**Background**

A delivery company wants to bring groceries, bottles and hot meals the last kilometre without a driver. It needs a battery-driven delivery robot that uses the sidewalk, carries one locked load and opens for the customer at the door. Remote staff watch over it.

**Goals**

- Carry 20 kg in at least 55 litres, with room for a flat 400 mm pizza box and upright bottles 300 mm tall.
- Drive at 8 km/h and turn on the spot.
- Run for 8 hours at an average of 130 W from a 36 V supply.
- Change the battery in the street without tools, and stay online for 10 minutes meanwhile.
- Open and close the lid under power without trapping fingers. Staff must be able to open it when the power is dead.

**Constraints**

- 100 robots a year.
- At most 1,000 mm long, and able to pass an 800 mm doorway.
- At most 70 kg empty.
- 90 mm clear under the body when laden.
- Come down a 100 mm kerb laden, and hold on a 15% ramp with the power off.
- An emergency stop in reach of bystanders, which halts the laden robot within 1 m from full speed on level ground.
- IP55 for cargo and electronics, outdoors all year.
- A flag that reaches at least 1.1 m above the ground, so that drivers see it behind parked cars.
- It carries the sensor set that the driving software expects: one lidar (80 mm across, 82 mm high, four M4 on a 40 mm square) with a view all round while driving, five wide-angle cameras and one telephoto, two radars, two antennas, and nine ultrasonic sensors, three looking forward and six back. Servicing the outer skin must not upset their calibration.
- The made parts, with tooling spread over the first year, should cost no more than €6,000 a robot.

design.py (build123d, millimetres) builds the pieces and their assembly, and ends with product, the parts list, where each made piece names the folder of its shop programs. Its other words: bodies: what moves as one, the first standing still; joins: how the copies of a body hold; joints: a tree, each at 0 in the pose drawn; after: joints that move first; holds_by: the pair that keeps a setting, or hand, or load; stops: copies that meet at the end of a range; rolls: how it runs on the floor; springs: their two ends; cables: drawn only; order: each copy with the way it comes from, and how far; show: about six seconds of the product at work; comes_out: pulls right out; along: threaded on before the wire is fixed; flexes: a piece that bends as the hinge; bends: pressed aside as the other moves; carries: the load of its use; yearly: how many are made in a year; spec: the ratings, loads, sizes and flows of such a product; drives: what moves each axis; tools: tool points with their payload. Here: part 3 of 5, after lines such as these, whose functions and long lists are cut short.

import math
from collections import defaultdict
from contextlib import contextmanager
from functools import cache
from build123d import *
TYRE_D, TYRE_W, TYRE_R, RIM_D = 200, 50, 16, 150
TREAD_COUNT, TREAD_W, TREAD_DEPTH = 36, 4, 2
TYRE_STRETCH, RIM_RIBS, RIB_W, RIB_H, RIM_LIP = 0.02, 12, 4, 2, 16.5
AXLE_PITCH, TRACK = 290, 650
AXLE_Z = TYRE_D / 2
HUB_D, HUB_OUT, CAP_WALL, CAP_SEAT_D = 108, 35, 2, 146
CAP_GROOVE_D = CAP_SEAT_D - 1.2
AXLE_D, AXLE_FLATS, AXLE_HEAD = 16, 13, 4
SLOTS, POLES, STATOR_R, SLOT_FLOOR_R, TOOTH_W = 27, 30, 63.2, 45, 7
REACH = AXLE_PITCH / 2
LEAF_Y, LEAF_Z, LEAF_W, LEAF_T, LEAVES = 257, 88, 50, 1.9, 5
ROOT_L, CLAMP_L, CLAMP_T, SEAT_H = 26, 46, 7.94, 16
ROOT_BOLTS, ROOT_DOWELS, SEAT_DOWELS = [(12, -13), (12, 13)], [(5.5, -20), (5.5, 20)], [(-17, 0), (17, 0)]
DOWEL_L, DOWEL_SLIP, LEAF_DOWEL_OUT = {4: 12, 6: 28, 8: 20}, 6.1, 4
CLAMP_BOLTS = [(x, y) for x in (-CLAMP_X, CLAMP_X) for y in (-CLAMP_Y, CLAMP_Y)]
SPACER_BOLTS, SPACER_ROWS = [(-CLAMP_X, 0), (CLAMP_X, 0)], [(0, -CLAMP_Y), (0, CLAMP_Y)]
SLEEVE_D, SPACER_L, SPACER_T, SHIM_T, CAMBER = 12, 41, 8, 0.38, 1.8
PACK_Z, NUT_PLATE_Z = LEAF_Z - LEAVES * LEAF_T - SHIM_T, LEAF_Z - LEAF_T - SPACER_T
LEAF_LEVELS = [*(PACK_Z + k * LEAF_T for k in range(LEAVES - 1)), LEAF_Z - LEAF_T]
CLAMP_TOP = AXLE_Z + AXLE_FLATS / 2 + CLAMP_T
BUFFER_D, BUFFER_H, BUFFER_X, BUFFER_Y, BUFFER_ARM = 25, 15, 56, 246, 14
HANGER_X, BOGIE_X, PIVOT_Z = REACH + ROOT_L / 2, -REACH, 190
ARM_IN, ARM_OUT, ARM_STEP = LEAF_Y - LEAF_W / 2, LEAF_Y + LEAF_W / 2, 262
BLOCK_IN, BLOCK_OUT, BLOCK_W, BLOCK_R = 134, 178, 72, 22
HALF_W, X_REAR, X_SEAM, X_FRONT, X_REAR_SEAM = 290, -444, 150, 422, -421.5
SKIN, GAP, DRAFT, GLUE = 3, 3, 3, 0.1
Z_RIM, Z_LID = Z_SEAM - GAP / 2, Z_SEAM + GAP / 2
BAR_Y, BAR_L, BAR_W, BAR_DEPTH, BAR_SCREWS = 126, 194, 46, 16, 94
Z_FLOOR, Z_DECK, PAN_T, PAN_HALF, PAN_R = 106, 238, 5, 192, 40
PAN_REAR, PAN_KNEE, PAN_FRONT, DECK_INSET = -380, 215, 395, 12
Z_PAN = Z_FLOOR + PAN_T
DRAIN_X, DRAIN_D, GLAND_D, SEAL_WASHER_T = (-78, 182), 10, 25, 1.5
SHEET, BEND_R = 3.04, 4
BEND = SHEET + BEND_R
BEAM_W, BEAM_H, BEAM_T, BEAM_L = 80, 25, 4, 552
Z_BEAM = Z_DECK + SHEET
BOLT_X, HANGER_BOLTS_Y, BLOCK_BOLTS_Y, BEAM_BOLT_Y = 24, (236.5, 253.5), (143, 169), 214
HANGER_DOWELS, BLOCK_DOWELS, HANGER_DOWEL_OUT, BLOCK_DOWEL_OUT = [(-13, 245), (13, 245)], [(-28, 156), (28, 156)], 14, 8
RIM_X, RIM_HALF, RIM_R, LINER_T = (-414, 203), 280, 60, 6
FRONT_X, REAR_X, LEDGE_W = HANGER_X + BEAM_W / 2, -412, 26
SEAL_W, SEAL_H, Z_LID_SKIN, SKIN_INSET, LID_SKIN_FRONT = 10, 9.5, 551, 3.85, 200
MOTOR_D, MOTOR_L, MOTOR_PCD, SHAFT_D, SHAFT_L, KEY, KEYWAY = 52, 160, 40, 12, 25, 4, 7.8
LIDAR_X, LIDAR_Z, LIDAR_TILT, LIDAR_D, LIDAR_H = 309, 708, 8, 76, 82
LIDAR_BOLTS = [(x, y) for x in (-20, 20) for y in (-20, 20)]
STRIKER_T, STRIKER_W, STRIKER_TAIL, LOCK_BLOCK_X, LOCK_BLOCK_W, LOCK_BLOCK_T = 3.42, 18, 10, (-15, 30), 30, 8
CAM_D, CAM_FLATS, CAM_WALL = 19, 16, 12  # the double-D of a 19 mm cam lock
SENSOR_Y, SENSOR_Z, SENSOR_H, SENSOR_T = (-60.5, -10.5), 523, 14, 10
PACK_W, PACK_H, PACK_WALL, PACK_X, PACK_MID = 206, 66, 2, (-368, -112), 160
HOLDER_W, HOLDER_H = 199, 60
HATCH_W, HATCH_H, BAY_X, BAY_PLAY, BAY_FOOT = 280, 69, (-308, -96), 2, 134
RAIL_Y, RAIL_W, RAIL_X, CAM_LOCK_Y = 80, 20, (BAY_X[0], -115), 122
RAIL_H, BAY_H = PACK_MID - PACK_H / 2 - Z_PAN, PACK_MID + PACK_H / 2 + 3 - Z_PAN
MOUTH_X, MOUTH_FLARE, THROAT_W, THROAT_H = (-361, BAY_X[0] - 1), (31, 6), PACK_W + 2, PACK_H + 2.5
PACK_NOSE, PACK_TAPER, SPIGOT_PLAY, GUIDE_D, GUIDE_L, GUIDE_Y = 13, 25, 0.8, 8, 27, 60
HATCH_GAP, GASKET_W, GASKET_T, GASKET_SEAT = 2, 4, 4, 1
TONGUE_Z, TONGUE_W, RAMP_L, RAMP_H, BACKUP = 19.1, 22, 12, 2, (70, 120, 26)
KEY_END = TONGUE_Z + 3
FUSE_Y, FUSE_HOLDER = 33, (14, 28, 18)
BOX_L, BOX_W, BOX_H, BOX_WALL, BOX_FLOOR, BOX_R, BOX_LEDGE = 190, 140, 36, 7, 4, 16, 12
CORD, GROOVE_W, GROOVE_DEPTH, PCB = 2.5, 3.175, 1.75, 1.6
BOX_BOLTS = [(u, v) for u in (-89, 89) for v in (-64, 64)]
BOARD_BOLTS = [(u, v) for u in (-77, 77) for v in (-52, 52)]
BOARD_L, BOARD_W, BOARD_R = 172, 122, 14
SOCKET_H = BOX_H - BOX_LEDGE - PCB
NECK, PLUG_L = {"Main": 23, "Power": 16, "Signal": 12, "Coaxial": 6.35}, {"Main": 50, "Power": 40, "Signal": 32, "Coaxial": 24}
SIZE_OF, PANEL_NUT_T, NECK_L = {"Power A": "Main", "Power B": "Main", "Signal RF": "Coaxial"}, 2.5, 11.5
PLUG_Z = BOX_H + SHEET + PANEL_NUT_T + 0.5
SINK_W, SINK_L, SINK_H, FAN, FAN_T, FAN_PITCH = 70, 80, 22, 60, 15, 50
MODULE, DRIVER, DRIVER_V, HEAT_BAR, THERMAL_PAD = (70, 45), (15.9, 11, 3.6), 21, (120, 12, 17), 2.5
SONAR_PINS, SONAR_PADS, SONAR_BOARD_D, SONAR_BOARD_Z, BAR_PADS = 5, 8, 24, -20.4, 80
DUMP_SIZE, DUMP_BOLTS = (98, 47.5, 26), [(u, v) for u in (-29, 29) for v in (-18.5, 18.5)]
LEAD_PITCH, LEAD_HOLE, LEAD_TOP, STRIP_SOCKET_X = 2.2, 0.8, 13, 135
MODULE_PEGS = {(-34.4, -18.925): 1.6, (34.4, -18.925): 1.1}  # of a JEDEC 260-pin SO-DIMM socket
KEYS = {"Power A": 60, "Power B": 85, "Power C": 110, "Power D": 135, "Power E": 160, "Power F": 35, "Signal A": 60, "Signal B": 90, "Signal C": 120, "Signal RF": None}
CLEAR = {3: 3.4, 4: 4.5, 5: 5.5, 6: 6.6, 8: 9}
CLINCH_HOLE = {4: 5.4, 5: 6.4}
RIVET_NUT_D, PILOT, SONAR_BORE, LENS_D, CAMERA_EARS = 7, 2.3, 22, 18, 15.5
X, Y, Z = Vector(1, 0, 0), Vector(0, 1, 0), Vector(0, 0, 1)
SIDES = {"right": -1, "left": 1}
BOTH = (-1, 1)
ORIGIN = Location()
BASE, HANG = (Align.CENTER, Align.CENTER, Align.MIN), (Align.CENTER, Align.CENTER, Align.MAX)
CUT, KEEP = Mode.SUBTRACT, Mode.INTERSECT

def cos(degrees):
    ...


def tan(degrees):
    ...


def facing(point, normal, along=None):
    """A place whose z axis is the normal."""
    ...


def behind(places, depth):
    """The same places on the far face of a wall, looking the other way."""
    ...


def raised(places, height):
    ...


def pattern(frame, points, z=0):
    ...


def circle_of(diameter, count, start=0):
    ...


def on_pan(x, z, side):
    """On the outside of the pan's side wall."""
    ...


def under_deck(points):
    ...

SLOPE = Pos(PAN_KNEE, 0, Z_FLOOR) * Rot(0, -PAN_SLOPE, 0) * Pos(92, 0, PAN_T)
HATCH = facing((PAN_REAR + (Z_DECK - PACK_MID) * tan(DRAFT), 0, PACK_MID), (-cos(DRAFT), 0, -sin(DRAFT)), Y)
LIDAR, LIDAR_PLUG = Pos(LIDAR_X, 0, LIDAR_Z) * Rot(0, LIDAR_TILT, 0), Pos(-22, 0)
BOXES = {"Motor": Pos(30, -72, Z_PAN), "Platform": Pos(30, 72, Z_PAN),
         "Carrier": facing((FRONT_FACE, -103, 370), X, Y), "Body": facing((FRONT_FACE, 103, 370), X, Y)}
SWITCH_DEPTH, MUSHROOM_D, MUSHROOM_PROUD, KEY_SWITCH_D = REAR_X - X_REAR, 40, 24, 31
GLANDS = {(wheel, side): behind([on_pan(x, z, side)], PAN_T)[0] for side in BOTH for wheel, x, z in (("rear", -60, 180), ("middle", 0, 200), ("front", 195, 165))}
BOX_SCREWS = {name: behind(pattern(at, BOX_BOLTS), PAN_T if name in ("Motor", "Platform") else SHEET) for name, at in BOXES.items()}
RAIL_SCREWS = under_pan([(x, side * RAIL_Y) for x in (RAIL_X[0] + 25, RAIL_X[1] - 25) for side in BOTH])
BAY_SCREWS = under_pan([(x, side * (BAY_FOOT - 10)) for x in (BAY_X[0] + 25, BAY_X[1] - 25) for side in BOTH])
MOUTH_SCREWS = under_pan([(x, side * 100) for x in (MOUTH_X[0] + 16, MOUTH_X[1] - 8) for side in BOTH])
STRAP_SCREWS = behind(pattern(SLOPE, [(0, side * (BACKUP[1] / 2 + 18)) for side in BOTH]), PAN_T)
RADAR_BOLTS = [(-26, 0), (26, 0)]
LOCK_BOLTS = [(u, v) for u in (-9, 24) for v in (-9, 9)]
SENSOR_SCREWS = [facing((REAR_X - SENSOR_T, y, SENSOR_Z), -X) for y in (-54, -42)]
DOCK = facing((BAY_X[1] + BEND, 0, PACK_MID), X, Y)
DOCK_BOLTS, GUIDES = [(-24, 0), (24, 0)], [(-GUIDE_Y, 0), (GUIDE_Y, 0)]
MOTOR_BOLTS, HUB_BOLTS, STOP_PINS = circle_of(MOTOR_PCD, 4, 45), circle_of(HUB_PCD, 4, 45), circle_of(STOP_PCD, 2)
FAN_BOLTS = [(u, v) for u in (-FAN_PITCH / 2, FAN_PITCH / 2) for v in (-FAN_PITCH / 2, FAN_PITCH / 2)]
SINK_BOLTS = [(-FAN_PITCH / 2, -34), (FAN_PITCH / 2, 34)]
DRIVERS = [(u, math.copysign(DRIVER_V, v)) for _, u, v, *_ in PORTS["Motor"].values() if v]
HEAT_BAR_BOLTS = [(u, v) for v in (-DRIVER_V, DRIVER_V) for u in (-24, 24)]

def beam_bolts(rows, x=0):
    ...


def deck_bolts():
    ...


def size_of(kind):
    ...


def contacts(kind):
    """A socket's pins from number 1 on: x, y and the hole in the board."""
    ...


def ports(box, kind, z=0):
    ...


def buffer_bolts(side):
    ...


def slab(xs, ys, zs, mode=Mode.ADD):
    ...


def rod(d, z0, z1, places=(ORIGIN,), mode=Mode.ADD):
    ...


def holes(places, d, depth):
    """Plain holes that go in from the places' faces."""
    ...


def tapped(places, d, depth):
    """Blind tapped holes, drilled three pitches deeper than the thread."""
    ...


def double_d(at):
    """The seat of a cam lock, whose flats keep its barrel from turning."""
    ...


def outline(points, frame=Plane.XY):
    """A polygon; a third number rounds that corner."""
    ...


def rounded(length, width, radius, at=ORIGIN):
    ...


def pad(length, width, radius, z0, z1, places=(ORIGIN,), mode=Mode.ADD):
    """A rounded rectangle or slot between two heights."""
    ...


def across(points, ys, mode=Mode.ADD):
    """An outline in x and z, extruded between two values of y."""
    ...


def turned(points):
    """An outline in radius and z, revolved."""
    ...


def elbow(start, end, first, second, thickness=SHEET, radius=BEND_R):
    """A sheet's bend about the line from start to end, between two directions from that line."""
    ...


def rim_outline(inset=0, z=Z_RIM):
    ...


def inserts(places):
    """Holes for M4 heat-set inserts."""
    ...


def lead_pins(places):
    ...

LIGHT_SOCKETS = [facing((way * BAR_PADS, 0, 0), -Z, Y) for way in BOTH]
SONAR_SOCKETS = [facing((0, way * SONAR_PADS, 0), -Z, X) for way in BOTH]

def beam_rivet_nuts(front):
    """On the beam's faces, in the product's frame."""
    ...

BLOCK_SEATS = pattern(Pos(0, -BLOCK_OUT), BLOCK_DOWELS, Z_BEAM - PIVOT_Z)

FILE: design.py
def make_leaf():
    """From its root along x. It is cambered when free, and drawn flat, as it lies under load"""
    end = REACH + CLAMP_L / 2
    with BuildPart() as part:
        pad(end - 0.5, LEAF_W, 3, 0, LEAF_T, [Pos((end + 0.5) / 2, 0)])
        holes(pattern(ORIGIN, ROOT_BOLTS, LEAF_T) + pattern(Pos(REACH, 0), CLAMP_BOLTS, LEAF_T), 8.4, LEAF_T)
        holes(pattern(ORIGIN, ROOT_DOWELS, LEAF_T), 4.2, LEAF_T)
        holes(pattern(Pos(REACH, 0), SEAT_DOWELS, LEAF_T), 4.1, LEAF_T)
    return part.part


def make_helper_leaf():
    """Its tip slides on the nut plate, in the room that the clamp's spacers keep open"""
    end = REACH + 4
    with BuildPart() as part:
        pad(end - 0.5, LEAF_W, 3, 0, LEAF_T, [Pos((end + 0.5) / 2, 0)])
        holes(pattern(ORIGIN, ROOT_BOLTS, LEAF_T), 8.4, LEAF_T)
        holes(pattern(ORIGIN, ROOT_DOWELS, LEAF_T), CLEAR[4], LEAF_T)
        holes(pattern(Pos(REACH, 0), SEAT_DOWELS[:1], LEAF_T), 8, LEAF_T)
        pad(SPACER_L + 6, SLEEVE_D + 0.6, 3, 0, LEAF_T, pattern(Pos(REACH, 0), SPACER_ROWS), CUT)
    return part.part


def make_leaf_spacer():
    """It runs from screw to screw under the axle, so that the clamp squeezes the seat's floor and does not bend it"""
    with BuildPart() as part:
        Box(SPACER_L, SLEEVE_D, SPACER_T, align=BASE)
        holes(pattern(ORIGIN, SPACER_BOLTS, SPACER_T), 8.4, SPACER_T)
    return part.part


def make_leaf_shim():
    """At the root, under the main leaf; it keeps the helpers' tips on the nut plate and clear of that leaf"""
    with BuildPart() as part:
        pad(ROOT_L - 0.5, LEAF_W, 3, -SHIM_T, 0, [Pos((ROOT_L + 0.5) / 2, 0)])
        holes(pattern(ORIGIN, ROOT_BOLTS), 8.4, SHIM_T)
        holes(pattern(ORIGIN, ROOT_DOWELS), CLEAR[4], SHIM_T)
    return part.part


def make_root_plate():
    with BuildPart() as part:
        pad(ROOT_L - 0.5, LEAF_W, 3, -CLAMP_T, 0, [Pos((ROOT_L + 0.5) / 2, 0)])
        holes(pattern(ORIGIN, ROOT_BOLTS), CLEAR[8], CLAMP_T)
    return part.part


def make_clamp_plate(hole=CLEAR[8]):
    """With clearance holes it presses on the axle's flat; tapped, it is the nut under the leaves."""
    with BuildPart() as part:
        pad(CLAMP_L, LEAF_W, 3, -CLAMP_T, 0)
        holes(pattern(ORIGIN, CLAMP_BOLTS), hole, CLAMP_T)
    return part.part


SEAT_GROOVE, SEAT_FLOOR = AXLE_D + 0.2, AXLE_Z - AXLE_FLATS / 2 - LEAF_Z


def make_axle_seat():
    with BuildPart() as part:
        pad(CLAMP_L, LEAF_W, 3, 0, SEAT_H)
        slab((-SEAT_GROOVE / 2, SEAT_GROOVE / 2), (-LEAF_W, LEAF_W), (SEAT_FLOOR, SEAT_H), CUT)
        holes(pattern(ORIGIN, CLAMP_BOLTS, SEAT_H), CLEAR[8], SEAT_H)
        holes(pattern(ORIGIN, SEAT_DOWELS, SEAT_H), 4, SEAT_H)
    return part.part


def make_tyre():
    """Solid rubber with notched shoulders, moulded smaller than the rim. The rim's ribs drive it and its lips keep it on."""
    bore, outer, half = RIM_D / 2 * (1 - TYRE_STRETCH), TYRE_D / 2, TYRE_W / 2
    with BuildSketch(Plane.XZ) as groove:
        add(outline([(outer - 13, 3), (outer + 1, 3), (outer + 1, half + 1), (outer - 13, half + 1)]))
        add(outline([(bore, 0), (outer - TREAD_DEPTH, 0), (outer - TREAD_DEPTH, half - TREAD_DEPTH, TYRE_R - TREAD_DEPTH), (bore, half - TREAD_DEPTH)]), mode=CUT)
    with BuildPart() as notches:
        extrude(groove.sketch, TREAD_W / 2, both=True)
    side = [(bore, 19), (RIM_D / 2 + 3.5, 19), (RIM_D / 2 + 4, half), (outer, half, TYRE_R)]
    with BuildPart() as part:
        add(turned(side + [(r, -z, *rest) for r, z, *rest in reversed(side)]))
        with PolarLocations(0, TREAD_COUNT):
            add([notches.part, notches.part.rotate(Axis.X, 180).rotate(Axis.Z, 180 / TREAD_COUNT)], mode=CUT)
        rod(RIM_D + 7, RIM_LIP - 0.1, half, mode=CUT)
        with PolarLocations(RIM_D / 2 + 0.1, RIM_RIBS):
            Box(2 * RIB_H, RIB_W + 0.2, TYRE_W, mode=CUT)
    return part.part


def wheel_cap_faces():
    """Radius and z of the cap's outside and inside, each from the axis to the skirt's edge. A bead snaps into the motor's groove."""
    hub, seat, bead, t, face = HUB_D / 2, CAP_SEAT_D / 2 + 0.1, CAP_GROOVE_D / 2, CAP_WALL, TYRE_W / 2
    outside = [(0, HUB_OUT), (hub, HUB_OUT, 4), (hub + 3, face + t, 2), (seat + t, face + t, 2.5), (seat + t + 0.3, 19.4)]
    inside = [(0, HUB_OUT - t), (hub - 1.4, HUB_OUT - t, 2), (hub + 1.6, face, 4), (seat - 0.05, face, 1), (seat + 0.02, 21.9), (bead, 21.2), (bead, 20.8), (seat + 0.2, 19.4)]
    return outside, inside


def make_wheel_cap():
    outside, inside = wheel_cap_faces()
    with BuildPart() as part:
        add(turned(outside + inside[::-1]))
    return part.part


# The bought motor wheel, with z outboard from the tyre's middle
AXLE_END, AXLE_SHOULDER = ARM_IN - 0.5 - AXLE_HEAD - TRACK / 2, ARM_OUT - TRACK / 2


def make_motor_axle():
    """Its flats stop short of the end, so it cannot slide out of the clamp."""
    with BuildPart() as part:
        add(turned([(0, AXLE_END), (AXLE_D / 2 - 0.5, AXLE_END), (AXLE_D / 2, AXLE_END + 0.5), (AXLE_D / 2, AXLE_SHOULDER), (8.5, AXLE_SHOULDER), (8.5, 6), (7.5, 6), (7.5, 18), (0, 18)]))
        for way in BOTH:
            slab((-10, 10), (way * AXLE_FLATS / 2, way * 10), (AXLE_END + AXLE_HEAD, AXLE_SHOULDER), CUT)
        rod(8, AXLE_END, -5, mode=CUT)
    return part.part


def stator_slot(inner, outer, liner=0):
    """The wedge between two teeth with parallel flanks."""
    half = [(r, r * tan(180 / SLOTS) - (TOOTH_W / 2 + liner) / cos(180 / SLOTS)) for r in (outer, inner)]
    return outline(half + [(r, -v) for r, v in reversed(half)])


def make_motor_stator():
    slot = stator_slot(SLOT_FLOOR_R, STATOR_R + 1)
    with BuildPart() as part:
        with BuildSketch(Plane.XY.offset(-9)):
            Circle(STATOR_R)
            with PolarLocations(0, SLOTS, start_angle=180 / SLOTS):
                add(slot, mode=CUT)
        extrude(amount=22)
        add(turned([(15, -9), (39, -9), (39, -2), (15, -2)]), mode=CUT)
        add(turned([(11, 13), (39, 13), (39, 2), (11, 2)]), mode=CUT)
        rod(23, 4, 13, mode=CUT)
        rod(17, -9, 13, mode=CUT)
    return part.part


def make_motor_windings():
    with BuildPart() as coil_sides:
        extrude(stator_slot(48, 59, 0.2), 11.5, both=True)
    with BuildPart() as part:
        add(turned([(47, -13, 1.5), (60, -13, 1.5), (60, -9), (47, -9)]))
        add(turned([(47, 17, 1.5), (60, 17, 1.5), (60, 13), (47, 13)]))
        with Locations((0, 0, 2)), PolarLocations(0, SLOTS, start_angle=180 / SLOTS):
            add(coil_sides.part)
    return part.part


def make_motor_encoder():
    """The ring board with the Hall sensors, the encoder and the thermistor's input."""
    with BuildPart() as part:
        add(turned([(29, -10.6), (45, -10.6), (45, -9), (29, -9)]))
    return part.part


def make_motor_magnets():
    with BuildPart() as part:
        add(turned([(67, -9), (71, -9), (71, 13), (67, 13)]))
        with Locations((0, 0, 2)), PolarLocations(65.6, POLES):
            Box(3.2, 12, 22)
    return part.part


def make_motor_shell():
    rim, seat, groove = RIM_D / 2, CAP_SEAT_D / 2, CAP_GROOVE_D / 2
    with BuildPart() as part:
        add(turned([(71, -19), (rim, -19), (rim, RIM_LIP), (rim + 2.5, RIM_LIP), (rim + 2.5, 17.5), (rim + 1, 19), (groove, 19), (groove, 21.4), (seat, 22), (seat, 24), (seat - 1, 25), (0, 25), (0, 21), (15, 21), (15, 17),
                    (17.5, 17), (17.5, 6), (22, 6), (23, 20), (71, 20)]))
        with Locations((0, 0, RIM_LIP)), PolarLocations(rim, RIM_RIBS):
            Box(2 * RIB_H, RIB_W, RIM_LIP + 19, align=HANG)
    return part.part


def make_motor_cover():
    with BuildPart() as part:
        add(turned([(15, -30), (25, -30), (27, -23), (RIM_D / 2 + 3, -23), (RIM_D / 2 + 3, -19.2), (RIM_D / 2, -19), (71, -19), (71, -16), (67, -16), (67, -19), (26, -19), (25, -11), (20, -11), (20, -23), (15, -23)]))
        rod(7, -25.5, -23, pattern(ORIGIN, circle_of(138, 6)))
    return part.part


def make_ring(bore, outside, z0, z1):
    with BuildPart() as part:
        rod(outside, z0, z1)
        rod(bore, z0, z1, mode=CUT)
    return part.part


# ---------------------------------------------------------------- batteries


def make_battery_case():
    with BuildPart() as part:
        slab(PACK_X, (-PACK_W / 2, PACK_W / 2), (-PACK_H / 2, PACK_H / 2))
        slab(PACK_X, (PACK_WALL - PACK_W / 2, PACK_W / 2 - PACK_WALL), (PACK_WALL - PACK_H / 2, PACK_H / 2 - PACK_WALL), CUT)
    return part.part


def case_spigot(xs):
    """The hollow plug of an end cap, glued into the case."""
    for less, mode in ((PACK_WALL + SPIGOT_PLAY, Mode.ADD), (PACK_WALL + SPIGOT_PLAY + 3, CUT)):
        slab(xs, (less - PACK_W / 2, PACK_W / 2 - less), (PACK_MID + less - PACK_H / 2, PACK_MID + PACK_H / 2 - less), mode)


def gasket_outline(grow=0):
    with BuildSketch() as sketch:
        for out, mode in ((1.5 + GASKET_W + grow, Mode.ADD), (1.5 - grow, CUT)):
            RectangleRounded(HATCH_W + 2 * out, HATCH_H + 2 * out, 8 + out, mode=mode)
    return sketch.sketch


def make_battery_front():
    """The cap that shuts the pan's hatch, with the handle and the seat of the lock."""
    lock, top, rib = HATCH * Pos(CAM_LOCK_Y, 0), PACK_MID + PACK_H / 2, PACK_MID + HATCH_H / 2 - 0.4
    with BuildPart() as part:
        slab((PAN_REAR - 4, PACK_X[0]), (-PACK_W / 2, PACK_W / 2), (PACK_MID - PACK_H / 2, top))
        for y in (-RAIL_Y, RAIL_Y):  # ribs that hold the pack down under the hatch's edge
            across([(PAN_REAR - 4, top), (PACK_X[0], top), (PACK_X[0] - 4, rib), (PAN_REAR - 4, rib)], (y - 15, y + 15))
        case_spigot((PAN_REAR - 4, PACK_X[0] + 12))
        split(bisect_by=Plane(HATCH * Pos(0, 0, 4)), keep=Keep.BOTTOM)
        pad(HATCH_W + 16, HATCH_H + 16, 16, HATCH_GAP, 7, [HATCH])
        extrude(HATCH * Pos(0, 0, HATCH_GAP) * gasket_outline(0.3), GASKET_SEAT, mode=CUT)
        rod(30, 7, 14, [lock])
        double_d(lock * Pos(0, 0, 14))
        for half, reach, mode in ((70, 44, Mode.ADD), (56, 33, CUT)):
            extrude(outline([(-half, 7), (half, 7), (half, reach, reach - 23), (-half, reach, reach - 23)], Plane(HATCH * Rot(90, 0, 0))), 8, both=True, mode=mode)
    return part.part

def make_battery_back():
    """Its tapering nose finds the bay, and its two holes take the guide pins before the plug mates."""
    end = facing((PACK_X[1], 0, PACK_MID), X, Y)
    with BuildPart() as part:
        case_spigot((PACK_X[1] - 12, PACK_X[1]))
        with BuildSketch(Plane(end)):
            Rectangle(PACK_W, PACK_H)
        extrude(amount=PACK_NOSE, taper=PACK_TAPER)
        pad(2 * GUIDE_Y - 26, 44, 6, 4, PACK_NOSE, [end], CUT)
        pad(30.4, 16.4, 3, 0, 4, [end], CUT)
        pad(FUSE_HOLDER[0] + 0.4, FUSE_HOLDER[1] + 0.4, 3, 0, 4, [end * Pos(FUSE_Y, 0)], CUT)
        rod(GUIDE_D + 8, -12, 0, pattern(end, GUIDES))
        with Locations(*pattern(end, GUIDES)):
            add(turned([(0, -9), (GUIDE_D / 2 + 0.5, -9), (GUIDE_D / 2 + 0.5, PACK_NOSE - 4), (GUIDE_D / 2 + 2.5, PACK_NOSE), (0, PACK_NOSE)]), mode=CUT)
    return part.part


def make_hatch_gasket():
    """Soft foam, squeezed by a quarter with some 70 N."""
    with BuildPart() as part:
        extrude(Pos(0, 0, HATCH_GAP + GASKET_SEAT - GASKET_T) * gasket_outline(), GASKET_T)
    return part.part


def make_cells():
    """Ninety 18650 cells lying in their holders, with the management board at the plug's end."""
    with BuildPart() as part:
        with Locations(*(Pos(35 + 68 * k, 0) * Rot(0, 90, 0) for k in range(3))), GridLocations(19.5, 19.5, 3, 10):
            Cylinder(9.2, 66)
        for k in range(4):
            slab((68 * k - 2, 68 * k + 4), (-HOLDER_W / 2, HOLDER_W / 2), (-HOLDER_H / 2, HOLDER_H / 2))
        slab((208, 216), (-80, 80), (-24, 24))
    return part.part


RAMP = Rot(0, 0, 70) * Pos(6, 0)


def make_lock_tongue():
    """The ramp on its leading edge draws the pack in against the gasket."""
    edge = TONGUE_W / 2
    with BuildPart() as part:
        pad(41, TONGUE_W, edge, -STRIKER_T, 0, [Pos(9.5, 0)])
        pad(7.2, 7.2, 0.3, -STRIKER_T, 0, mode=CUT)
        extrude(outline([(0, 0), (RAMP_L, -RAMP_H), (RAMP_L, 0)], Plane(RAMP * Rot(90, 0, 0))), 40, both=True, mode=CUT)
    return part.part


def hat(xs, half, height, foot):
    """A sheet bent over something that is 2 x half wide, with a foot on each side, on z = 0."""
    slab(xs, (BEND_R - half, half - BEND_R), (height, height + SHEET))
    for side in BOTH:
        elbow((xs[0], side * (half - BEND_R), height - BEND_R), (xs[1], side * (half - BEND_R), height - BEND_R), Z, side * Y)
        slab(xs, (side * half, side * (half + SHEET)), (BEND, height - BEND_R))
        elbow((xs[0], side * (half + BEND), BEND), (xs[1], side * (half + BEND), BEND), -Z, -side * Y)
        slab(xs, (side * (half + BEND), side * foot), (0, SHEET))


def make_battery_bay():
    """On the pan's floor; the socket and the guide pins are on its end wall."""
    height, half, floor = BAY_H, GUIDE_Y + 15, Pos(0, 0, -Z_PAN)
    with BuildPart() as part:
        hat(BAY_X, PACK_W / 2 + BAY_PLAY, height, BAY_FOOT)
        pad(BAY_X[1] - BAY_X[0] - 70, 130, 20, height, height + SHEET, [Pos(sum(BAY_X) / 2 - 5, 0)], CUT)
        elbow((BAY_X[1], -half, height - BEND_R), (BAY_X[1], half, height - BEND_R), Z, X)
        slab((BAY_X[1] + BEND_R, BAY_X[1] + BEND), (-half, half), (RAIL_H + 18, height - BEND_R))
        holes(pattern(floor * DOCK, GUIDES), CLEAR[6], SHEET)
        pad(32, 18, 3, -SHEET, 0, [floor * DOCK], CUT)
        holes(pattern(floor * DOCK, DOCK_BOLTS), CLEAR[4], SHEET)
        holes([floor * at for at in BAY_SCREWS], CLINCH_HOLE[5], 10)
    return part.part


def make_bay_mouth():
    """A funnel from the hatch to the bay; its throat's sill is level with the rails."""
    def section_at(x, flare, grow):
        y, z = THROAT_W / 2 + flare[0] + grow, THROAT_H / 2 + flare[1] + grow
        return outline([(-y, -z), (y, -z), (y, z), (-y, z)], Plane((x, 0, Z_PAN + RAIL_H + THROAT_H / 2), Y, X))

    with BuildPart() as part:
        rod(12, -RAIL_H, 0, raised(MOUTH_SCREWS, -PAN_T))
        for grow, mode in ((SKIN, Mode.ADD), (0, CUT)):
            loft([section_at(MOUTH_X[0], MOUTH_FLARE, grow), section_at(MOUTH_X[1], (0, 0), grow)], ruled=True, mode=mode)
        inserts(raised(MOUTH_SCREWS, -PAN_T))
        holes([HATCH * Pos(CAM_LOCK_Y, 0)], 14, 80)  # for the lock tongue's screw and its driver
    return part.part


def make_guide_pin():
    r = GUIDE_D / 2
    with BuildPart() as part:
        add(turned([(0, -12), (3, -12), (3, 0), (r, 0), (r, GUIDE_L - 5), (r - 2.5, GUIDE_L), (0, GUIDE_L)]))
        hexagon(13, 0, 4)
    return part.part


RAIL_TAPS = [Pos(x, 0, RAIL_H) for x in (RAIL_X[0] + 25, RAIL_X[1] - 25)]


def make_battery_rail():
    with BuildPart() as part:
        slab(RAIL_X, (-RAIL_W / 2, RAIL_W / 2), (0, RAIL_H))
        holes(RAIL_TAPS, 5, RAIL_H)
    return part.part


def make_backup_strap():
    edge, top = BACKUP[0] / 2 + 0.3 - BEND_R, BACKUP[2] - BEND_R
    with BuildPart() as part:
        hat((-edge, edge), BACKUP[1] / 2 + 0.5, BACKUP[2], BACKUP[1] / 2 + 28)
        for way in BOTH:
            elbow((way * edge, -30, top), (way * edge, 30, top), Z, way * X)
            slab((way * (edge + BEND_R), way * (edge + BEND)), (-30, 30), (top - 12, top))
        holes([SLOPE.inverse() * at for at in STRAP_SCREWS], CLINCH_HOLE[5], 10)
    return part.part


def make_backup_battery():
    with BuildPart() as part:
        Box(*BACKUP, align=BASE)
        fillet(part.edges(), 6)
    return part.part


def make_battery_plug():
    """The blind-mate pair: z points from the pack to the bay, from the cap's outer face."""
    with BuildPart() as part:
        pad(38, 24, 4, -7, -4)
        pad(30, 16, 2.8, -4, 3)
        pad(24, 10, 2, 3, 12)
        extrude(rounded(24, 10, 2, Pos(0, 0, 12)), 2, taper=40)
        slab((-2, 2), (5, 6.5), (3, 12))  # polarising key
    return part.part


def make_fuse_holder():
    """The main fuse lies under its cap, in reach once the pack is out; z = 0 is under its flange."""
    width, height, depth = FUSE_HOLDER
    with BuildPart() as part:
        pad(width, height, 2.8, -depth, 7)
        pad(width + 6, height + 6, 4, 0, 2)
    return part.part


def make_battery_socket():
    """Its contacts float by 1 each way, so the guide pins carry the pack."""
    with BuildPart() as part:
        pad(60, 24, 4, 0, 8)
        pad(31, 17, 2.5, -11, 16)
        pad(26, 12, 3, -11, -3, mode=CUT)
        slab((-3, 3), (5, 7.5), (-11, -3), CUT)
        rod(4, 0, 8, pattern(ORIGIN, DOCK_BOLTS), CUT)
    return part.part


def make_cam_lock():
    """Its barrel, M19 x 1 with two flats, stops the plug at both ends of its quarter turn; z = 0 is under the head."""
    r = CAM_D / 2
    with BuildPart() as part:
        add(turned([(6, 3), (10, 3), (11.5, 0), (r, 0), (r, -19), (6, -19)]))
        for way in BOTH:
            slab((-r, r), (way * CAM_FLATS / 2, way * CAM_D), (-19, 0), CUT)
    return part.part


def make_cam_lock_plug():
    with BuildPart() as part:
        rod(11.9, -TONGUE_Z, 4)
        slab((-3.5, 3.5), (-3.5, 3.5), (-KEY_END, -TONGUE_Z))
        rod(18, 3.2, 20)
        pad(40, 7, 3.5, 5, 20)  # the wing that turns it once the key is in
        slab((-4, 4), (-0.8, 0.8), (4, 20), CUT)
        rod(4, -KEY_END, 8 - KEY_END, mode=CUT)
    return part.part


# ---------------------------------------------------------------- electronics


def box_well():
    """The room under the board, which leaves a ledge in each corner."""
    u, v, ledge = BOX_L / 2 - BOX_WALL, BOX_W / 2 - BOX_WALL, 20
    quarter = [(u, v - ledge, 8), (u - ledge, v - ledge, 8), (u - ledge, v, 8)]
    half = quarter + [(-a, b, r) for a, b, r in reversed(quarter)]
    return half + [(-a, -b, r) for a, b, r in half]


def seal_path(grow=0):
    return BOX_L - BOX_WALL + 2 * grow, BOX_W - BOX_WALL + 2 * grow, BOX_R + BOX_WALL / 2 + grow


def make_box():
    with BuildPart() as part:
        pad(BOX_L, BOX_W, 6, 0, BOX_H)
        with BuildPart(mode=CUT):
            pad(*seal_path(GROOVE_W / 2), BOX_H - GROOVE_DEPTH, BOX_H)
            pad(*seal_path(-GROOVE_W / 2), BOX_H - GROOVE_DEPTH, BOX_H, mode=CUT)
        pad(*seal_path(-BOX_WALL / 2), BOX_LEDGE, BOX_H, mode=CUT)
        extrude(outline(box_well(), Plane.XY.offset(BOX_FLOOR)), BOX_LEDGE - BOX_FLOOR, dir=Z, mode=CUT)
        tapped(pattern(ORIGIN, BOX_BOLTS, BOX_H), 4, 11)
        tapped(behind(pattern(ORIGIN, BOX_BOLTS), 0), 5, 13)
        tapped(pattern(ORIGIN, BOARD_BOLTS, BOX_LEDGE), 3, 7.5)
    return part.part


def make_box_seal():
    """Sponge, since a solid cord would bow the lid between its four screws."""
    with BuildPart() as part:
        with BuildSketch(Plane.XZ.shift_origin((seal_path()[0] / 2, 0, 0))):
            Circle(CORD / 2)
        sweep(path=rounded(*seal_path()).wire())
    return part.part


def make_box_lid(box):
    with BuildPart() as part:
        pad(BOX_L, BOX_W, 6, -SHEET, 0)
        holes(pattern(ORIGIN, BOX_BOLTS + {"Carrier": SINK_BOLTS, "Motor": HEAT_BAR_BOLTS}.get(box, [])), CLEAR[4], SHEET)
        for kind, neck in NECK.items():
            holes(ports(box, kind), neck + 0.4, SHEET)
    return part.part


def make_board(box):
    with BuildPart() as part:
        pad(BOARD_L, BOARD_W, BOARD_R, 0, PCB)
        holes(pattern(ORIGIN, BOARD_BOLTS, PCB), 3.2, PCB)
        pins = [(at * Pos(x, y), d) for kind in KEYS for at in ports(box, kind, PCB) for x, y, d in contacts(kind)]
        for size in sorted({d for _, d in pins}):
            holes([at for at, d in pins if d == size], size, PCB)
        if box == "Carrier":
            for peg, d in MODULE_PEGS.items():
                holes(pattern(ORIGIN, [peg], PCB), d, PCB)
    return part.part


def keys(kind, radius, z0, z1, grow=0, mode=Mode.ADD):
    with Locations((0, 0, z0)), PolarLocations(radius, 2, angular_range=KEYS[kind], endpoint=True):
        Box(2 + 2 * grow, 1.4 + 2 * grow, z1 - z0, align=BASE, mode=mode)


def make_socket(kind):
    """A circular socket on the board; its nut draws its shoulder's O-ring against the lid."""
    neck, top = NECK[size_of(kind)], SOCKET_H + SHEET + NECK_L
    with BuildPart() as part:
        rod(neck + 3, 0, SOCKET_H)
        rod(neck, SOCKET_H, top)
        if KEYS[kind]:
            rod(neck - 4, top - 6, top, mode=CUT)
            keys(kind, neck / 2 - 2, top - 6, top)
        for x, y, d in contacts(kind):
            rod(d - 0.2, -PCB - 1, 0, [Pos(x, y)])
    return part.part


def make_plug(kind):
    r, length = NECK[size_of(kind)] / 2, PLUG_L[size_of(kind)]
    with BuildPart() as part:
        add(turned([(r, 0), (r + 2, 0), (r + 2, 13), (r + 1, 14), (r + 1, length - 10), (r - 2.5, length), (0, length), (0, 3), (r - 2.2, 3), (r - 2.2, 8.5), (r, 8.5)]))
        keys(kind, r - 2, 3, 8.5, 0.2, CUT)
    return part.part


def make_coaxial_plug():
    """SMA, 9.2 over its corners: it passes the antenna's hole and its M12 nut."""
    with BuildPart() as part:
        hexagon(8, 0, 11)
        rod(5, 11, PLUG_L["Coaxial"])
        rod(NECK["Coaxial"], 0, 8.5, mode=CUT)
    return part.part


def make_brake_resistor():
    length, width, height = DUMP_SIZE
    with BuildPart() as part:
        Box(length, width, SHEET, align=BASE)
        Box(length, 27, height, align=BASE)
        holes(pattern(ORIGIN, DUMP_BOLTS, SHEET), CLEAR[4], SHEET)
    return part.part


def make_lead_socket():
    """A small sealed socket on the back of a board; a rib keys it, and the plug's latch catches in its window."""
    with BuildPart() as part:
        pad(9, 5.5, 1.5, 0, 8)
        pad(7.4, 3.9, 0.8, 2, 8, mode=CUT)
        slab((1.5, 2.3), (1.2, 2), (2, 8))
        slab((-1.2, 1.2), (-3, 0), (4, 6), CUT)
        rod(LEAD_HOLE - 0.1, -PCB - 0.5, 0, lead_pins([ORIGIN]))
    return part.part


def make_lead_plug():
    with BuildPart() as part:
        pad(7.2, 3.7, 0.7, 2, 8)
        slab((1.4, 2.4), (1.1, 2), (2, 8), CUT)
        slab((-1.4, 1.4), (-2, -0.7), (2, 8), CUT)
        extrude(outline([(-1.25, 8), (-1.85, 8), (-1.85, 5.9), (-2.3, 5.9), (-1.85, 4.2), (-1.25, 4.2)], Plane.YZ), 1, both=True)
        pad(9, 5.5, 1.5, 8, LEAD_TOP)
    return part.part


def sink_section():
    """Two thick fins take the screws."""
    fins = [(-33.5, 3), (-25, 8), (-15, 2), (-7.5, 2), (0, 2), (7.5, 2), (15, 2), (25, 8), (33.5, 3)]
    top = [p for u, w in fins for p in ((u - w / 2, 6), (u - w / 2, SINK_H), (u + w / 2, SINK_H), (u + w / 2, 6))]
    return [(-SINK_W / 2, 0), *top[1:-1], (SINK_W / 2, 0)]


def make_heat_sink():
    with BuildPart() as part:
        across(sink_section(), (-SINK_L / 2, SINK_L / 2))
        tapped(pattern(ORIGIN, FAN_BOLTS, SINK_H), 3, 7)
        tapped(behind(pattern(ORIGIN, SINK_BOLTS), 0), 4, 9)
    return part.part


def make_fan():
    with BuildPart() as part:
        pad(FAN, FAN, 4, 0, FAN_T)
        rod(FAN - 3, 0, FAN_T, mode=CUT)
        rod(24, 0, FAN_T - 1)
        slab((-FAN / 2, FAN / 2), (-2, 2), (0, 2))
        with Locations(*(Rot(0, 0, 360 * k / 7) * Pos(19, 0, 8) * Rot(35, 0, 0) for k in range(7))):
            Box(16, 13, 1)
        holes(pattern(ORIGIN, FAN_BOLTS, FAN_T), CLEAR[3], FAN_T)
    return part.part


def make_heat_bar():
    """It hangs under the motor box's lid and takes three drivers' heat to it."""
    with BuildPart() as part:
        Box(*HEAT_BAR, align=HANG)
        tapped(pattern(ORIGIN, [(u, 0) for u, _ in HEAT_BAR_BOLTS[:2]]), 4, 9)
    return part.part


def make_motor_driver():
    with BuildPart() as part:
        Box(*DRIVER, align=BASE)
    return part.part


def make_thermal_pad():
    with BuildPart() as part:
        Box(*DRIVER[:2], THERMAL_PAD, align=BASE)
    return part.part


def make_compute_module():
    """In its 260-pin SO-DIMM socket, with the heat spreader and pad that lie against the lid."""
    u, v = MODULE[0] / 2, MODULE[1] / 2
    with BuildPart() as part:
        slab((-u - 3, u + 3), (-v - 2, v), (0, 5.2))
        slab((2 - u, u - 2), (5 - v, v), (0, 2.8), CUT)
        slab((-u, u), (-v, v), (5.2, 9))
        slab((5 - u, u - 5), (2.5 - v, v - 2.5), (9, SOCKET_H))
    return part.part


# ---------------------------------------------------------------- bought units


def make_lidar():
    with BuildPart() as part:
        rod(LIDAR_D + 4, 0, 16)
        rod(LIDAR_D, 16, 24)
        rod(12, -8, 0, [LIDAR_PLUG])
        rod(4, 0, 10, pattern(ORIGIN, LIDAR_BOLTS), CUT)
    return part.part


def make_lidar_window():
    with BuildPart() as part:
        rod(LIDAR_D, 24, LIDAR_H - 8)
    return part.part


def make_lidar_top():
    with BuildPart() as part:
        add(turned([(0, LIDAR_H - 8), (LIDAR_D / 2, LIDAR_H - 8), (LIDAR_D / 2, LIDAR_H, 4), (0, LIDAR_H)]))
    return part.part


def make_camera():
    """A sealed fisheye module; z = 0 is its flange's front face."""
    with BuildPart() as part:
        pad(40, 22, 6, -3, 0)
        pad(22, 22, 3, -20, -3)
        add(turned([(0, 0), (LENS_D / 2, 0), (LENS_D / 2, 14), (7.5, 14), (5, 17, 6), (0, 17)]))
        holes(pattern(ORIGIN, [(-CAMERA_EARS, 0), (CAMERA_EARS, 0)]), 3.2, 3)
    return part.part


def make_telephoto():
    with BuildPart() as part:
        pad(40, 28, 4, -26, 0)
        rod(22, 0, 13)
        holes(pattern(ORIGIN, [(-16, 0), (16, 0)]), 3, 7)
    return part.part


def make_radar():
    with BuildPart() as part:
        pad(72, 62, 6, 0, 20)
        rod(12, -10, 0)
        rod(4, 0, 9, pattern(ORIGIN, RADAR_BOLTS), CUT)
    return part.part


def make_antenna():
    with BuildPart() as part:
        add(turned([(0, -13), (6, -13), (6, 0), (24, 0), (23, 14, 6), (0, 14)]))
    return part.part


SWITCH_BODY = [(0, -24), (9, -24), (9, -14), (11, -14), (11, 0), (14, 0), (14, 20)]


def make_stop_switch():
    """A 22 mm emergency stop. Its collar fills the panel's hole, and its mushroom stands clear to be struck, and twisted free."""
    r, panel, top = MUSHROOM_D / 2, SWITCH_DEPTH, SWITCH_DEPTH + MUSHROOM_PROUD
    with BuildPart() as part:
        add(turned([*SWITCH_BODY, (r, 24), (r, panel), (12, panel), (12, top - 15), (r, top - 13), (r, top - 3, 3), (8, top, 20), (0, top)]))
    return part.part


def make_key_switch():
    """The power switch, flush in the rear panel."""
    with BuildPart() as part:
        add(turned([*SWITCH_BODY, (KEY_SWITCH_D / 2, 20), (KEY_SWITCH_D / 2, SWITCH_DEPTH, 3), (0, SWITCH_DEPTH)]))
        slab((-4, 4), (-1, 1), (SWITCH_DEPTH - 16, SWITCH_DEPTH), CUT)
    return part.part


def make_lid_sensor():
    """It sees the striker beside it when the lid is shut and the key has not turned it away."""
    with BuildPart() as part:
        slab((REAR_X - SENSOR_T, REAR_X), SENSOR_Y, (SENSOR_Z - SENSOR_H / 2, SENSOR_Z + SENSOR_H / 2))
        holes(SENSOR_SCREWS, CLEAR[4], SENSOR_T)
    return part.part


def make_lid_motor():
    """z = 0 is the gearbox's flange."""
    with BuildPart() as part:
        add(turned([(SHAFT_D / 2 + 0.05, SHEET), (13, SHEET), (13, 0), (MOTOR_D / 2, 0), (MOTOR_D / 2, -62), (22, -62), (22, 16 - MOTOR_L), (18, 16 - MOTOR_L),
                    (18, -MOTOR_L), (0, -MOTOR_L), (0, -19.6), (9.1, -19.6), (9.1, -11.9), (SHAFT_D / 2 + 0.05, -11.9)]))
        holes(pattern(ORIGIN, MOTOR_BOLTS), 5, 12)
    return part.part


def make_lid_motor_shaft():
    with BuildPart() as part:
        add(turned([(0, -19.5), (9, -19.5), (9, -12), (SHAFT_D / 2 - 0.01, -12), (SHAFT_D / 2 - 0.01, SHAFT_L - 0.5), (SHAFT_D / 2 - 0.5, SHAFT_L), (0, SHAFT_L)]))
        slab((0, 7.5), (0.02 - KEY / 2, KEY / 2 - 0.02), (7, SHAFT_L - 1))  # DIN 6885 key
    return part.part


def make_lock_motor():
    with BuildPart() as part:
        slab((-15, 31), (-16, 16), (-22, 0))
        rod(24, 0, 44, [facing((31, 0, -12.2), X)])
        holes([ORIGIN], 6.1, 12)
        holes(pattern(ORIGIN, LOCK_BOLTS), 3, 7)
    return part.part


def make_lock_motor_shaft():
    with BuildPart() as part:
        rod(6, -11.5, 22)
        slab((-4, 4), (2.5, 4), (6, 22), CUT)
    return part.part


def make_lid_seal():
    """A D section of soft sponge rubber, spliced into a ring; about 150 N squeeze it, of which the claw gives 60."""
    edge, top, radius = RIM_X[1] - 2, Z_RIM + SEAL_H, SEAL_W / 2 - 0.5
    with BuildPart() as part:
        with BuildSketch(Plane.XZ):
            add(outline([(edge - SEAL_W, Z_RIM), (edge, Z_RIM), (edge, top, radius), (edge - SEAL_W, top, radius)]))
        sweep(path=rim_outline(2).wire())
    return part.part


def make_buffer(height):
    with BuildPart() as part:
        rod(BUFFER_D, 0, height)
        rod(6, -16, 0)
    return part.part


def make_bush(bore, outside, length, flange_d, flange):
    """A flanged polymer bush; z = 0 is under the flange."""
    with BuildPart() as part:
        add(turned([(bore / 2, flange), (flange_d / 2, flange), (flange_d / 2, 0), (outside / 2, 0), (outside / 2, flange - length + 0.8), (outside / 2 - 0.4, flange - length), (bore / 2, flange - length)]))
    return part.part


def hexagon(flats, z0, z1, mode=Mode.ADD):
    with BuildSketch(Plane.XY.offset(z0)) as sketch:
        RegularPolygon(flats / 2, 6, major_radius=False)
    extrude(sketch.sketch, z1 - z0, mode=mode)


def make_gland():
    """Its slit insert comes out, so that a wheel motor's plug passes."""
    r = GLAND_D / 2
    with BuildPart() as part:
        add(turned([(0, -12), (r, -12), (r, 0), (r - 0.4, 0), (r - 0.4, 5.5), (r + 2, 5.5), (r + 2, 25, 4), (0, 25)]))
        hexagon(GLAND_D + 4, 0, 3.5)
        rod(GLAND_D - 4, -12, 8, mode=CUT)
        rod(6.6, -12, 25, mode=CUT)
    return part.part


def make_drain():
    """A duckbill valve; z = 0 is the pan's inner floor."""
    r = DRAIN_D / 2
    with BuildPart() as part:
        add(turned([(2.5, 1), (r + 1.5, 1), (r + 1.5, 0), (r + 0.3, 0), (r + 0.3, -PAN_T), (r + 1, -PAN_T), (2, -PAN_T - 4), (0, -PAN_T - 4), (0, -PAN_T - 3), (2.5, -PAN_T)]))
    return part.part


def make_spacer():
    with BuildPart() as part:
        hexagon(10, 0, REAR_X - X_REAR - SKIN)
        rod(5, -8, 0)
        holes([Pos(0, 0, REAR_X - X_REAR - SKIN)], 5, 12)
    return part.part


def make_nut(d, flats, height, collar=0):
    with BuildPart() as part:
        hexagon(flats, 0, height)
        if collar:
            rod(flats - 1, height, height + collar)
        rod(d, 0, height + collar, mode=CUT)
    return part.part


def make_dowel(d, length=None):
    with BuildPart() as part:
        rod(d, 0, length or DOWEL_L[d])
        chamfer(part.edges().filter_by(GeomType.CIRCLE), d / 10)
    return part.part


def make_clinch_nut(d):
    with BuildPart() as part:
        rod({4: 7.9, 5: 8.7}[d], 0, 2)
        rod(CLINCH_HOLE[d], -0.9, 0)
        rod(d, -0.9, 2, mode=CUT)
    return part.part


def make_screw(kind, d, length):
    """Cap (ISO 4762), button (ISO 7380), countersunk (ISO 10642), tapping or set (ISO 4026) screw."""
    r = d / 2
    rim = {3: 2.85, 4: 3.8, 5: 4.75, 8: 7}.get(d)
    head, key = {"Cap": lambda: ([(r, 0), (0.75 * d + 0.5, 0), (0.75 * d + 0.5, d - 0.5), (0.75 * d, d), (0, d)], 0.75 * d),
                 "Button": lambda: ([(r, 0), (rim, 0), (rim, 0.1 * d), (0.7 * d, 0.38 * d), (0.4 * d, 0.55 * d), (0, 0.55 * d)], 0.6 * d),
                 "Countersunk": lambda: ([(r, -0.62 * d), (1.12 * d, 0), (0, 0)], 0.65 * d),
                 "Tapping": lambda: ([(r, 0), (2.8, 0), (2.8, 1.3), (1.9, 2.4), (0, 2.4)], 1.8),
                 "Set": lambda: ([(r, 0), (0, 0)], r)}[kind]()
    with BuildPart() as part:
        add(turned([(0, -length), (r - 0.5, -length), (r, 0.5 - length), *head]))
        hexagon(key, head[-1][1] - 0.4 * d, head[-1][1], CUT)
    return part.part


# ---------------------------------------------------------------- copies, in the order of assembly

places, bodies, joins, order = defaultdict(list), defaultdict(list, frame=[]), [], []
benches, carriers = [order], ["frame"]


def digits(vector):
    return [round(v, 4) for v in vector]


def axis_of(at):
    return Plane(at).z_dir


def approach(way, travel):
    return {"path": [digits(move) for move in way]} if isinstance(way, list) else {"from": digits(way), "travel": travel}


def put(piece, ats, way=None, travel=40, join=None, to=None, body=None):
    """Adds copies, which come along way or along their own z, and the steps that bring them."""
    names, steps = [], {}
    for at in ats if isinstance(ats, list) else [ats]:
        places[piece].append(at)
        names.append(f"{piece}-{len(places[piece])}")
        step = approach(way or axis_of(at), travel)
        steps.setdefault(str(step), {"put": [], **step})["put"].append(names[-1])
    bodies[body or carriers[-1]] += names
    benches[-1] += steps.values()
    joins.extend([name, to, join] for name in names if join)
    return names if isinstance(ats, list) else names[0]


def put_unit(pieces, at, way=None, travel=40):
    """The parts of one bought unit, each with the body that carries it, in one step."""
    names = [put(piece, at, way, travel, body=body) for piece, body in pieces]
    benches[-1][-len(names):] = [{**benches[-1][-1], "put": names}]
    return names


@contextmanager
def aside(name, way, travel=0, body=None, **words):
    """What is put inside is built on the bench first, and then comes along way, or along a path of several moves, as one."""
    benches.append([])
    carriers.append(body or carriers[-1])
    yield
    carriers.pop()
    steps = benches.pop()
    benches[-1] += [{"group": name, "steps": steps}, {"put": ["@" + name], **approach(way, travel), **words}]


def screws(size, ats):
    return put(size, ats, travel=float(size.rpartition("x")[2]) + 2)


def sealed_screws(size, ats):
    put(f"Sealing washer {size.split()[2][:2]}", ats, travel=5)
    screws(size, raised(ats, SEAL_WASHER_T))


def clinch(d, ats, depth, sheet):
    put(f"Clinch nut M{d}", behind(ats, depth), travel=5, join="press", to=sheet)  # self-clinching


def heat_set(ats, host):
    put("Insert M4", ats, travel=10, join="press", to=host)  # melted in


def dowels(ats, d, out, host):
    return put(f"Dowel {d}", raised(ats, out - DOWEL_L[d]), travel=DOWEL_L[d], join="press", to=host)


def fit_leads(ats, board):
    """A socket that has no lead takes a blind plug."""
    for socket, at in zip(put("Lead socket", ats, travel=5, join="solder", to=board), ats):
        put("Lead plug", at, travel=8, join="snap", to=socket)


def fit_sonar(at, host):
    collar = put("Sonar collar", at, travel=12, join="press", to=host)
    with aside(f"sonar {collar[-1]}", -axis_of(at), 14):
        cup = put("Sonar cup", at, join="press", to=collar)
        transducer = put("Sonar transducer", at, travel=24, join="glue", to=cup)
        back = at * Pos(0, 0, SONAR_BOARD_Z - PCB)
        board = put("Sonar board", back, -axis_of(at), 12, "glue", cup)  # potted
        joins.append([transducer, board, "solder"])
        fit_leads([back * socket for socket in SONAR_SOCKETS], board)


def fit_camera(at):
    put("Fisheye camera", at, -axis_of(at), 20)
    screws("Tapping screw 2.9x9.5", behind(pattern(at, [(-CAMERA_EARS, 0), (CAMERA_EARS, 0)]), 3))


def fit_light(at, diffuser, host):
    put(diffuser, at * Pos(0, 0, -4), travel=10, join="glue", to=host)
    back = at * Pos(0, 0, -BAR_DEPTH - PCB)
    fit_leads([back * socket for socket in LIGHT_SOCKETS], put("Light board", back, -axis_of(at), 10))
    screws("Tapping screw 2.9x9.5", behind(pattern(at, [(-BAR_SCREWS, 0), (BAR_SCREWS, 0)]), BAR_DEPTH + PCB))


THROUGH_FLOOR = [X * -24, Z * 420]


def fit_box(box):
    at = BOXES[box]
    up, top = axis_of(at), at * Pos(0, 0, BOX_H + SHEET)
    in_pan = box in ("Motor", "Platform")
    with aside(f"{box.lower()} box", [Z * 70, *THROUGH_FLOOR] if in_pan else [up * 28, Z * 260]):
        put("Box", at)
        with aside(f"{box.lower()} board", up, 30):
            board = put(f"{box} board", at * Pos(0, 0, BOX_LEDGE))
            for kind in KEYS:
                put(f"{kind} socket", [at * port for port in ports(box, kind, BOX_LEDGE + PCB)], travel=10, join="solder", to=board)
            if box == "Motor":
                chips = pattern(at, DRIVERS, BOX_LEDGE + PCB)
                for chip, place in zip(put("Motor driver", chips, travel=10, join="solder", to=board), chips):
                    put("Thermal pad", place * Pos(0, 0, DRIVER[2]), travel=10, join="glue", to=chip)  # held by its own tack
            if box == "Carrier":
                put("Compute module", at * Pos(0, 0, BOX_LEDGE + PCB), travel=10, join="solder", to=board)  # it plugs into a soldered socket
        screws("Button screw M3x8", pattern(at, BOARD_BOLTS, BOX_LEDGE + PCB))
        put("Box seal", at * Pos(0, 0, BOX_H - GROOVE_DEPTH + CORD / 2), travel=20)
        if box == "Carrier":
            with aside("cooled lid", up, 20):
                put("Carrier lid", top)
                put("Heat sink", top)
                screws("Button screw M4x10", behind(pattern(top, SINK_BOLTS), SHEET))
                put("Fan", top * Pos(0, 0, SINK_H))
                screws("Button screw M3x20", pattern(top, FAN_BOLTS, SINK_H + FAN_T))
        elif box == "Motor":
            with aside("lid with heat bars", up, 30):
                put("Motor lid", top)
                put("Heat bar", pattern(top, [(0, side * DRIVER_V) for side in BOTH], -SHEET), -up, 10)
                sealed_screws("Button screw M4x12", pattern(top, HEAT_BAR_BOLTS))
        else:
            put(f"{box} lid", top, travel=20)
        screws("Button screw M4x12", pattern(top, BOX_BOLTS))
        for kind in NECK:
            put(f"{kind} nut", [top * port for port in ports(box, kind)], travel=14)
    (sealed_screws if in_pan else screws)("Button screw M5x14", BOX_SCREWS[box])


def plug_in(box, way=None):
    for kind in KEYS:
        put(f"{kind} plug", [BOXES[box] * port for port in ports(box, kind, PLUG_Z)], way, 12)


def root_of(wheel, side):
    """The root of a wheel's spring, on the floor, with x toward the axle."""
    return Pos(REACH if wheel == "front" else BOGIE_X, side * LEAF_Y) * Rot(0, 0, 180 * (wheel == "rear"))


def hub_of(wheel, side):
    return facing(((root_of(wheel, side) * Pos(REACH, 0)).position.X, side * TRACK / 2, AXLE_Z), side * Y, X)


CORNERS = {}


def fit_wheel(wheel, hand, carrier, buffer):
    """A motor wheel, clamped on its pack of leaves, and the pack clamped at its root."""
    side, name = SIDES[hand], f"{wheel} {hand}"
    root, hub, arm, rotor = root_of(wheel, side), hub_of(wheel, side), f"{name} axle", f"{name} wheel"
    clamp = root * Pos(REACH, 0)
    with aside(f"{name} corner", -Z, 30, arm):
        put("Nut plate", clamp * Pos(0, 0, NUT_PLATE_Z))
        put("Leaf spacer", pattern(clamp, SPACER_ROWS, NUT_PLATE_Z), travel=10)
        *lower, top = (root * Pos(0, 0, z) for z in LEAF_LEVELS)
        leaves = [put("Helper leaf", at, travel=10, body=carrier) for at in lower]
        put("Leaf shim", top, travel=10, body=carrier)
        leaves.append(put("Leaf", top, travel=10, body=carrier))
        with aside(f"{name} seat", Z, 10):
            dowels(behind(pattern(clamp, SEAT_DOWELS, LEAF_Z), 0), 4, LEAF_DOWEL_OUT, put("Axle seat", clamp * Pos(0, 0, LEAF_Z)))
        with aside(f"{name} motor wheel", Z, 20):
            motor = put_unit([(piece, rotor if turns else arm) for piece, (turns, *_) in MOTOR_PARTS.items()], hub)
            motor = dict(zip(MOTOR_PARTS, motor))
            tyre = put("Tyre", hub, travel=50, join="press", to=motor["Motor shell"], body=rotor)
            put("Wheel cap", hub, travel=12, join="snap", to=motor["Motor shell"], body=rotor)
        cap = put("Axle plate", clamp * Pos(0, 0, CLAMP_TOP), travel=10)
        screws("Cap screw M8x45", pattern(clamp, CLAMP_BOLTS, CLAMP_TOP))  # 8 N m, crosswise
    put("Root plate", root * Pos(0, 0, PACK_Z), -Z, 10)
    screws("Button screw M8x30", behind(pattern(root, ROOT_BOLTS, PACK_Z), CLAMP_T))
    CORNERS[name] = {"wheel": wheel, "side": side, "on": carrier, "leaves": leaves, "tyre": tyre, "stop": [cap, buffer], "by": [motor["Motor stator"], motor["Motor magnets"]]}


# Part: whether it turns with the wheel, its finish and its grams
MOTOR_PARTS = {"Motor axle": (False, "zinc steel", 140), "Motor stator": (False, "steel", 760), "Motor windings": (False, "copper", 360), "Motor encoder": (False, "green plastic", 12),
               "Inboard inner ring": (False, "steel", 22), "Outboard inner ring": (False, "steel", 15), "Inboard outer ring": (True, "steel", 45), "Outboard outer ring": (True, "steel", 30),
               "Motor seal": (True, "black rubber", 5), "Motor magnets": (True, "nickel", 460), "Motor shell": (True, "black paint", 435), "Motor cover": (True, "black paint", 250),
               "Brake magnet": (False, "zinc steel", 280), "Brake lining": (True, "dark grey plastic", 20)}

# Every screw in a metal thread has a locking patch, DIN 267-28

# The pan, the rear beam and the pivots
pan = put("Pan", ORIGIN)
put("Compression limiter", pattern(ORIGIN, deck_bolts(), Z_DECK - PAN_T), travel=10, join="press", to=pan)
put("Drain", [Pos(x, 0, Z_PAN) for x in DRAIN_X], travel=14, join="press", to=pan)
put("Gland", list(GLANDS.values()), travel=14)
put("Gland nut", behind(GLANDS.values(), PAN_T), travel=10)
put("Battery rail", [Pos(0, side * RAIL_Y, Z_PAN) for side in BOTH], travel=140)
sealed_screws("Button screw M5x20", RAIL_SCREWS)
put("Backing plate", [Pos(x, 0, Z_DECK) * Rot(0, 0, 90 - 90 * side) for x in (BOGIE_X, HANGER_X) for side in BOTH], travel=10)
bogie_buffers = {side: put("Bogie buffer", under_deck(buffer_bolts(side)), travel=18) for side in BOTH}
put("Lock nut M6", pattern(ORIGIN, buffer_bolts(-1) + buffer_bolts(1), Z_BEAM), travel=10)
PIVOTS = {side: facing((BOGIE_X, side * BLOCK_OUT, PIVOT_Z), side * Y, X) for side in BOTH}
with aside("rear beam", Z, 90):
    put("Rivet nut M5", beam_rivet_nuts(False), travel=14, join="crimp", to=put("Rear beam", Pos(BOGIE_X, 0, Z_BEAM)))
    for hand, side in SIDES.items():
        at = Pos(PIVOTS[side].position) * Rot(0, 0, 90 - 90 * side)
        with aside(f"{hand} pivot block", -Z, 12):
            dowels([at * seat for seat in BLOCK_SEATS], 6, BLOCK_DOWEL_OUT, put("Pivot block", at))
    screws("Cap screw M8x25", pattern(ORIGIN, beam_bolts(BLOCK_BOLTS_Y, BOGIE_X), Z_BEAM + BEAM_T))
put("Cap screw M8x25", pattern(ORIGIN, beam_bolts([BEAM_BOLT_Y], BOGIE_X), Z_BEAM + BEAM_T), travel=50)
put("Washer M8", under_deck(beam_bolts([BEAM_BOLT_Y], BOGIE_X)), travel=16)
put("Lock nut M8", raised(under_deck(beam_bolts([BEAM_BOLT_Y], BOGIE_X)), 1.6), travel=16)

for side in BOTH:
    pin = put("Pivot pin", PIVOTS[side], travel=80)
    put("Washer M12", behind([PIVOTS[side]], BLOCK_OUT - BLOCK_IN), [Y * -side * 24, X * 70, Z * 90])
    put("Lock nut M12", behind([PIVOTS[side]], BLOCK_OUT - BLOCK_IN + 2.5), [Y * -side * 24, X * 70, Z * 90])
    joins.append([put("Pivot seal", on_pan(BOGIE_X, PIVOT_Z, side), side * Y, 100, "glue", pan), pin, "press"])

# What lies in the pan
with aside("battery bay", [Z, X * 250, Z * 140]):
    bay = put("Battery bay", Pos(0, 0, Z_PAN))
    clinch(5, BAY_SCREWS, PAN_T + SHEET, bay)
    put("Battery socket", DOCK, travel=20)
    screws("Button screw M4x10", behind(pattern(DOCK, DOCK_BOLTS), SHEET))
    put("Guide pin", behind(pattern(DOCK, GUIDES), SHEET), travel=14)
    put("Lock nut M6", pattern(DOCK, GUIDES), travel=12)
sealed_screws("Button screw M5x14", BAY_SCREWS)
with aside("bay mouth", Z, 140):
    heat_set(raised(MOUTH_SCREWS, -PAN_T), put("Bay mouth", ORIGIN))
sealed_screws("Button screw M4x12", MOUTH_SCREWS)
put("Backup battery", SLOPE, travel=60)
with aside("backup strap", axis_of(SLOPE), 60):
    clinch(5, STRAP_SCREWS, PAN_T + SHEET, put("Backup strap", SLOPE))
sealed_screws("Button screw M5x14", STRAP_SCREWS)

# The front beam, the bogies and the wheels
put("Rivet nut M5", beam_rivet_nuts(True), travel=14, join="crimp", to=put("Front beam", Pos(HANGER_X, 0, Z_BEAM), travel=10))
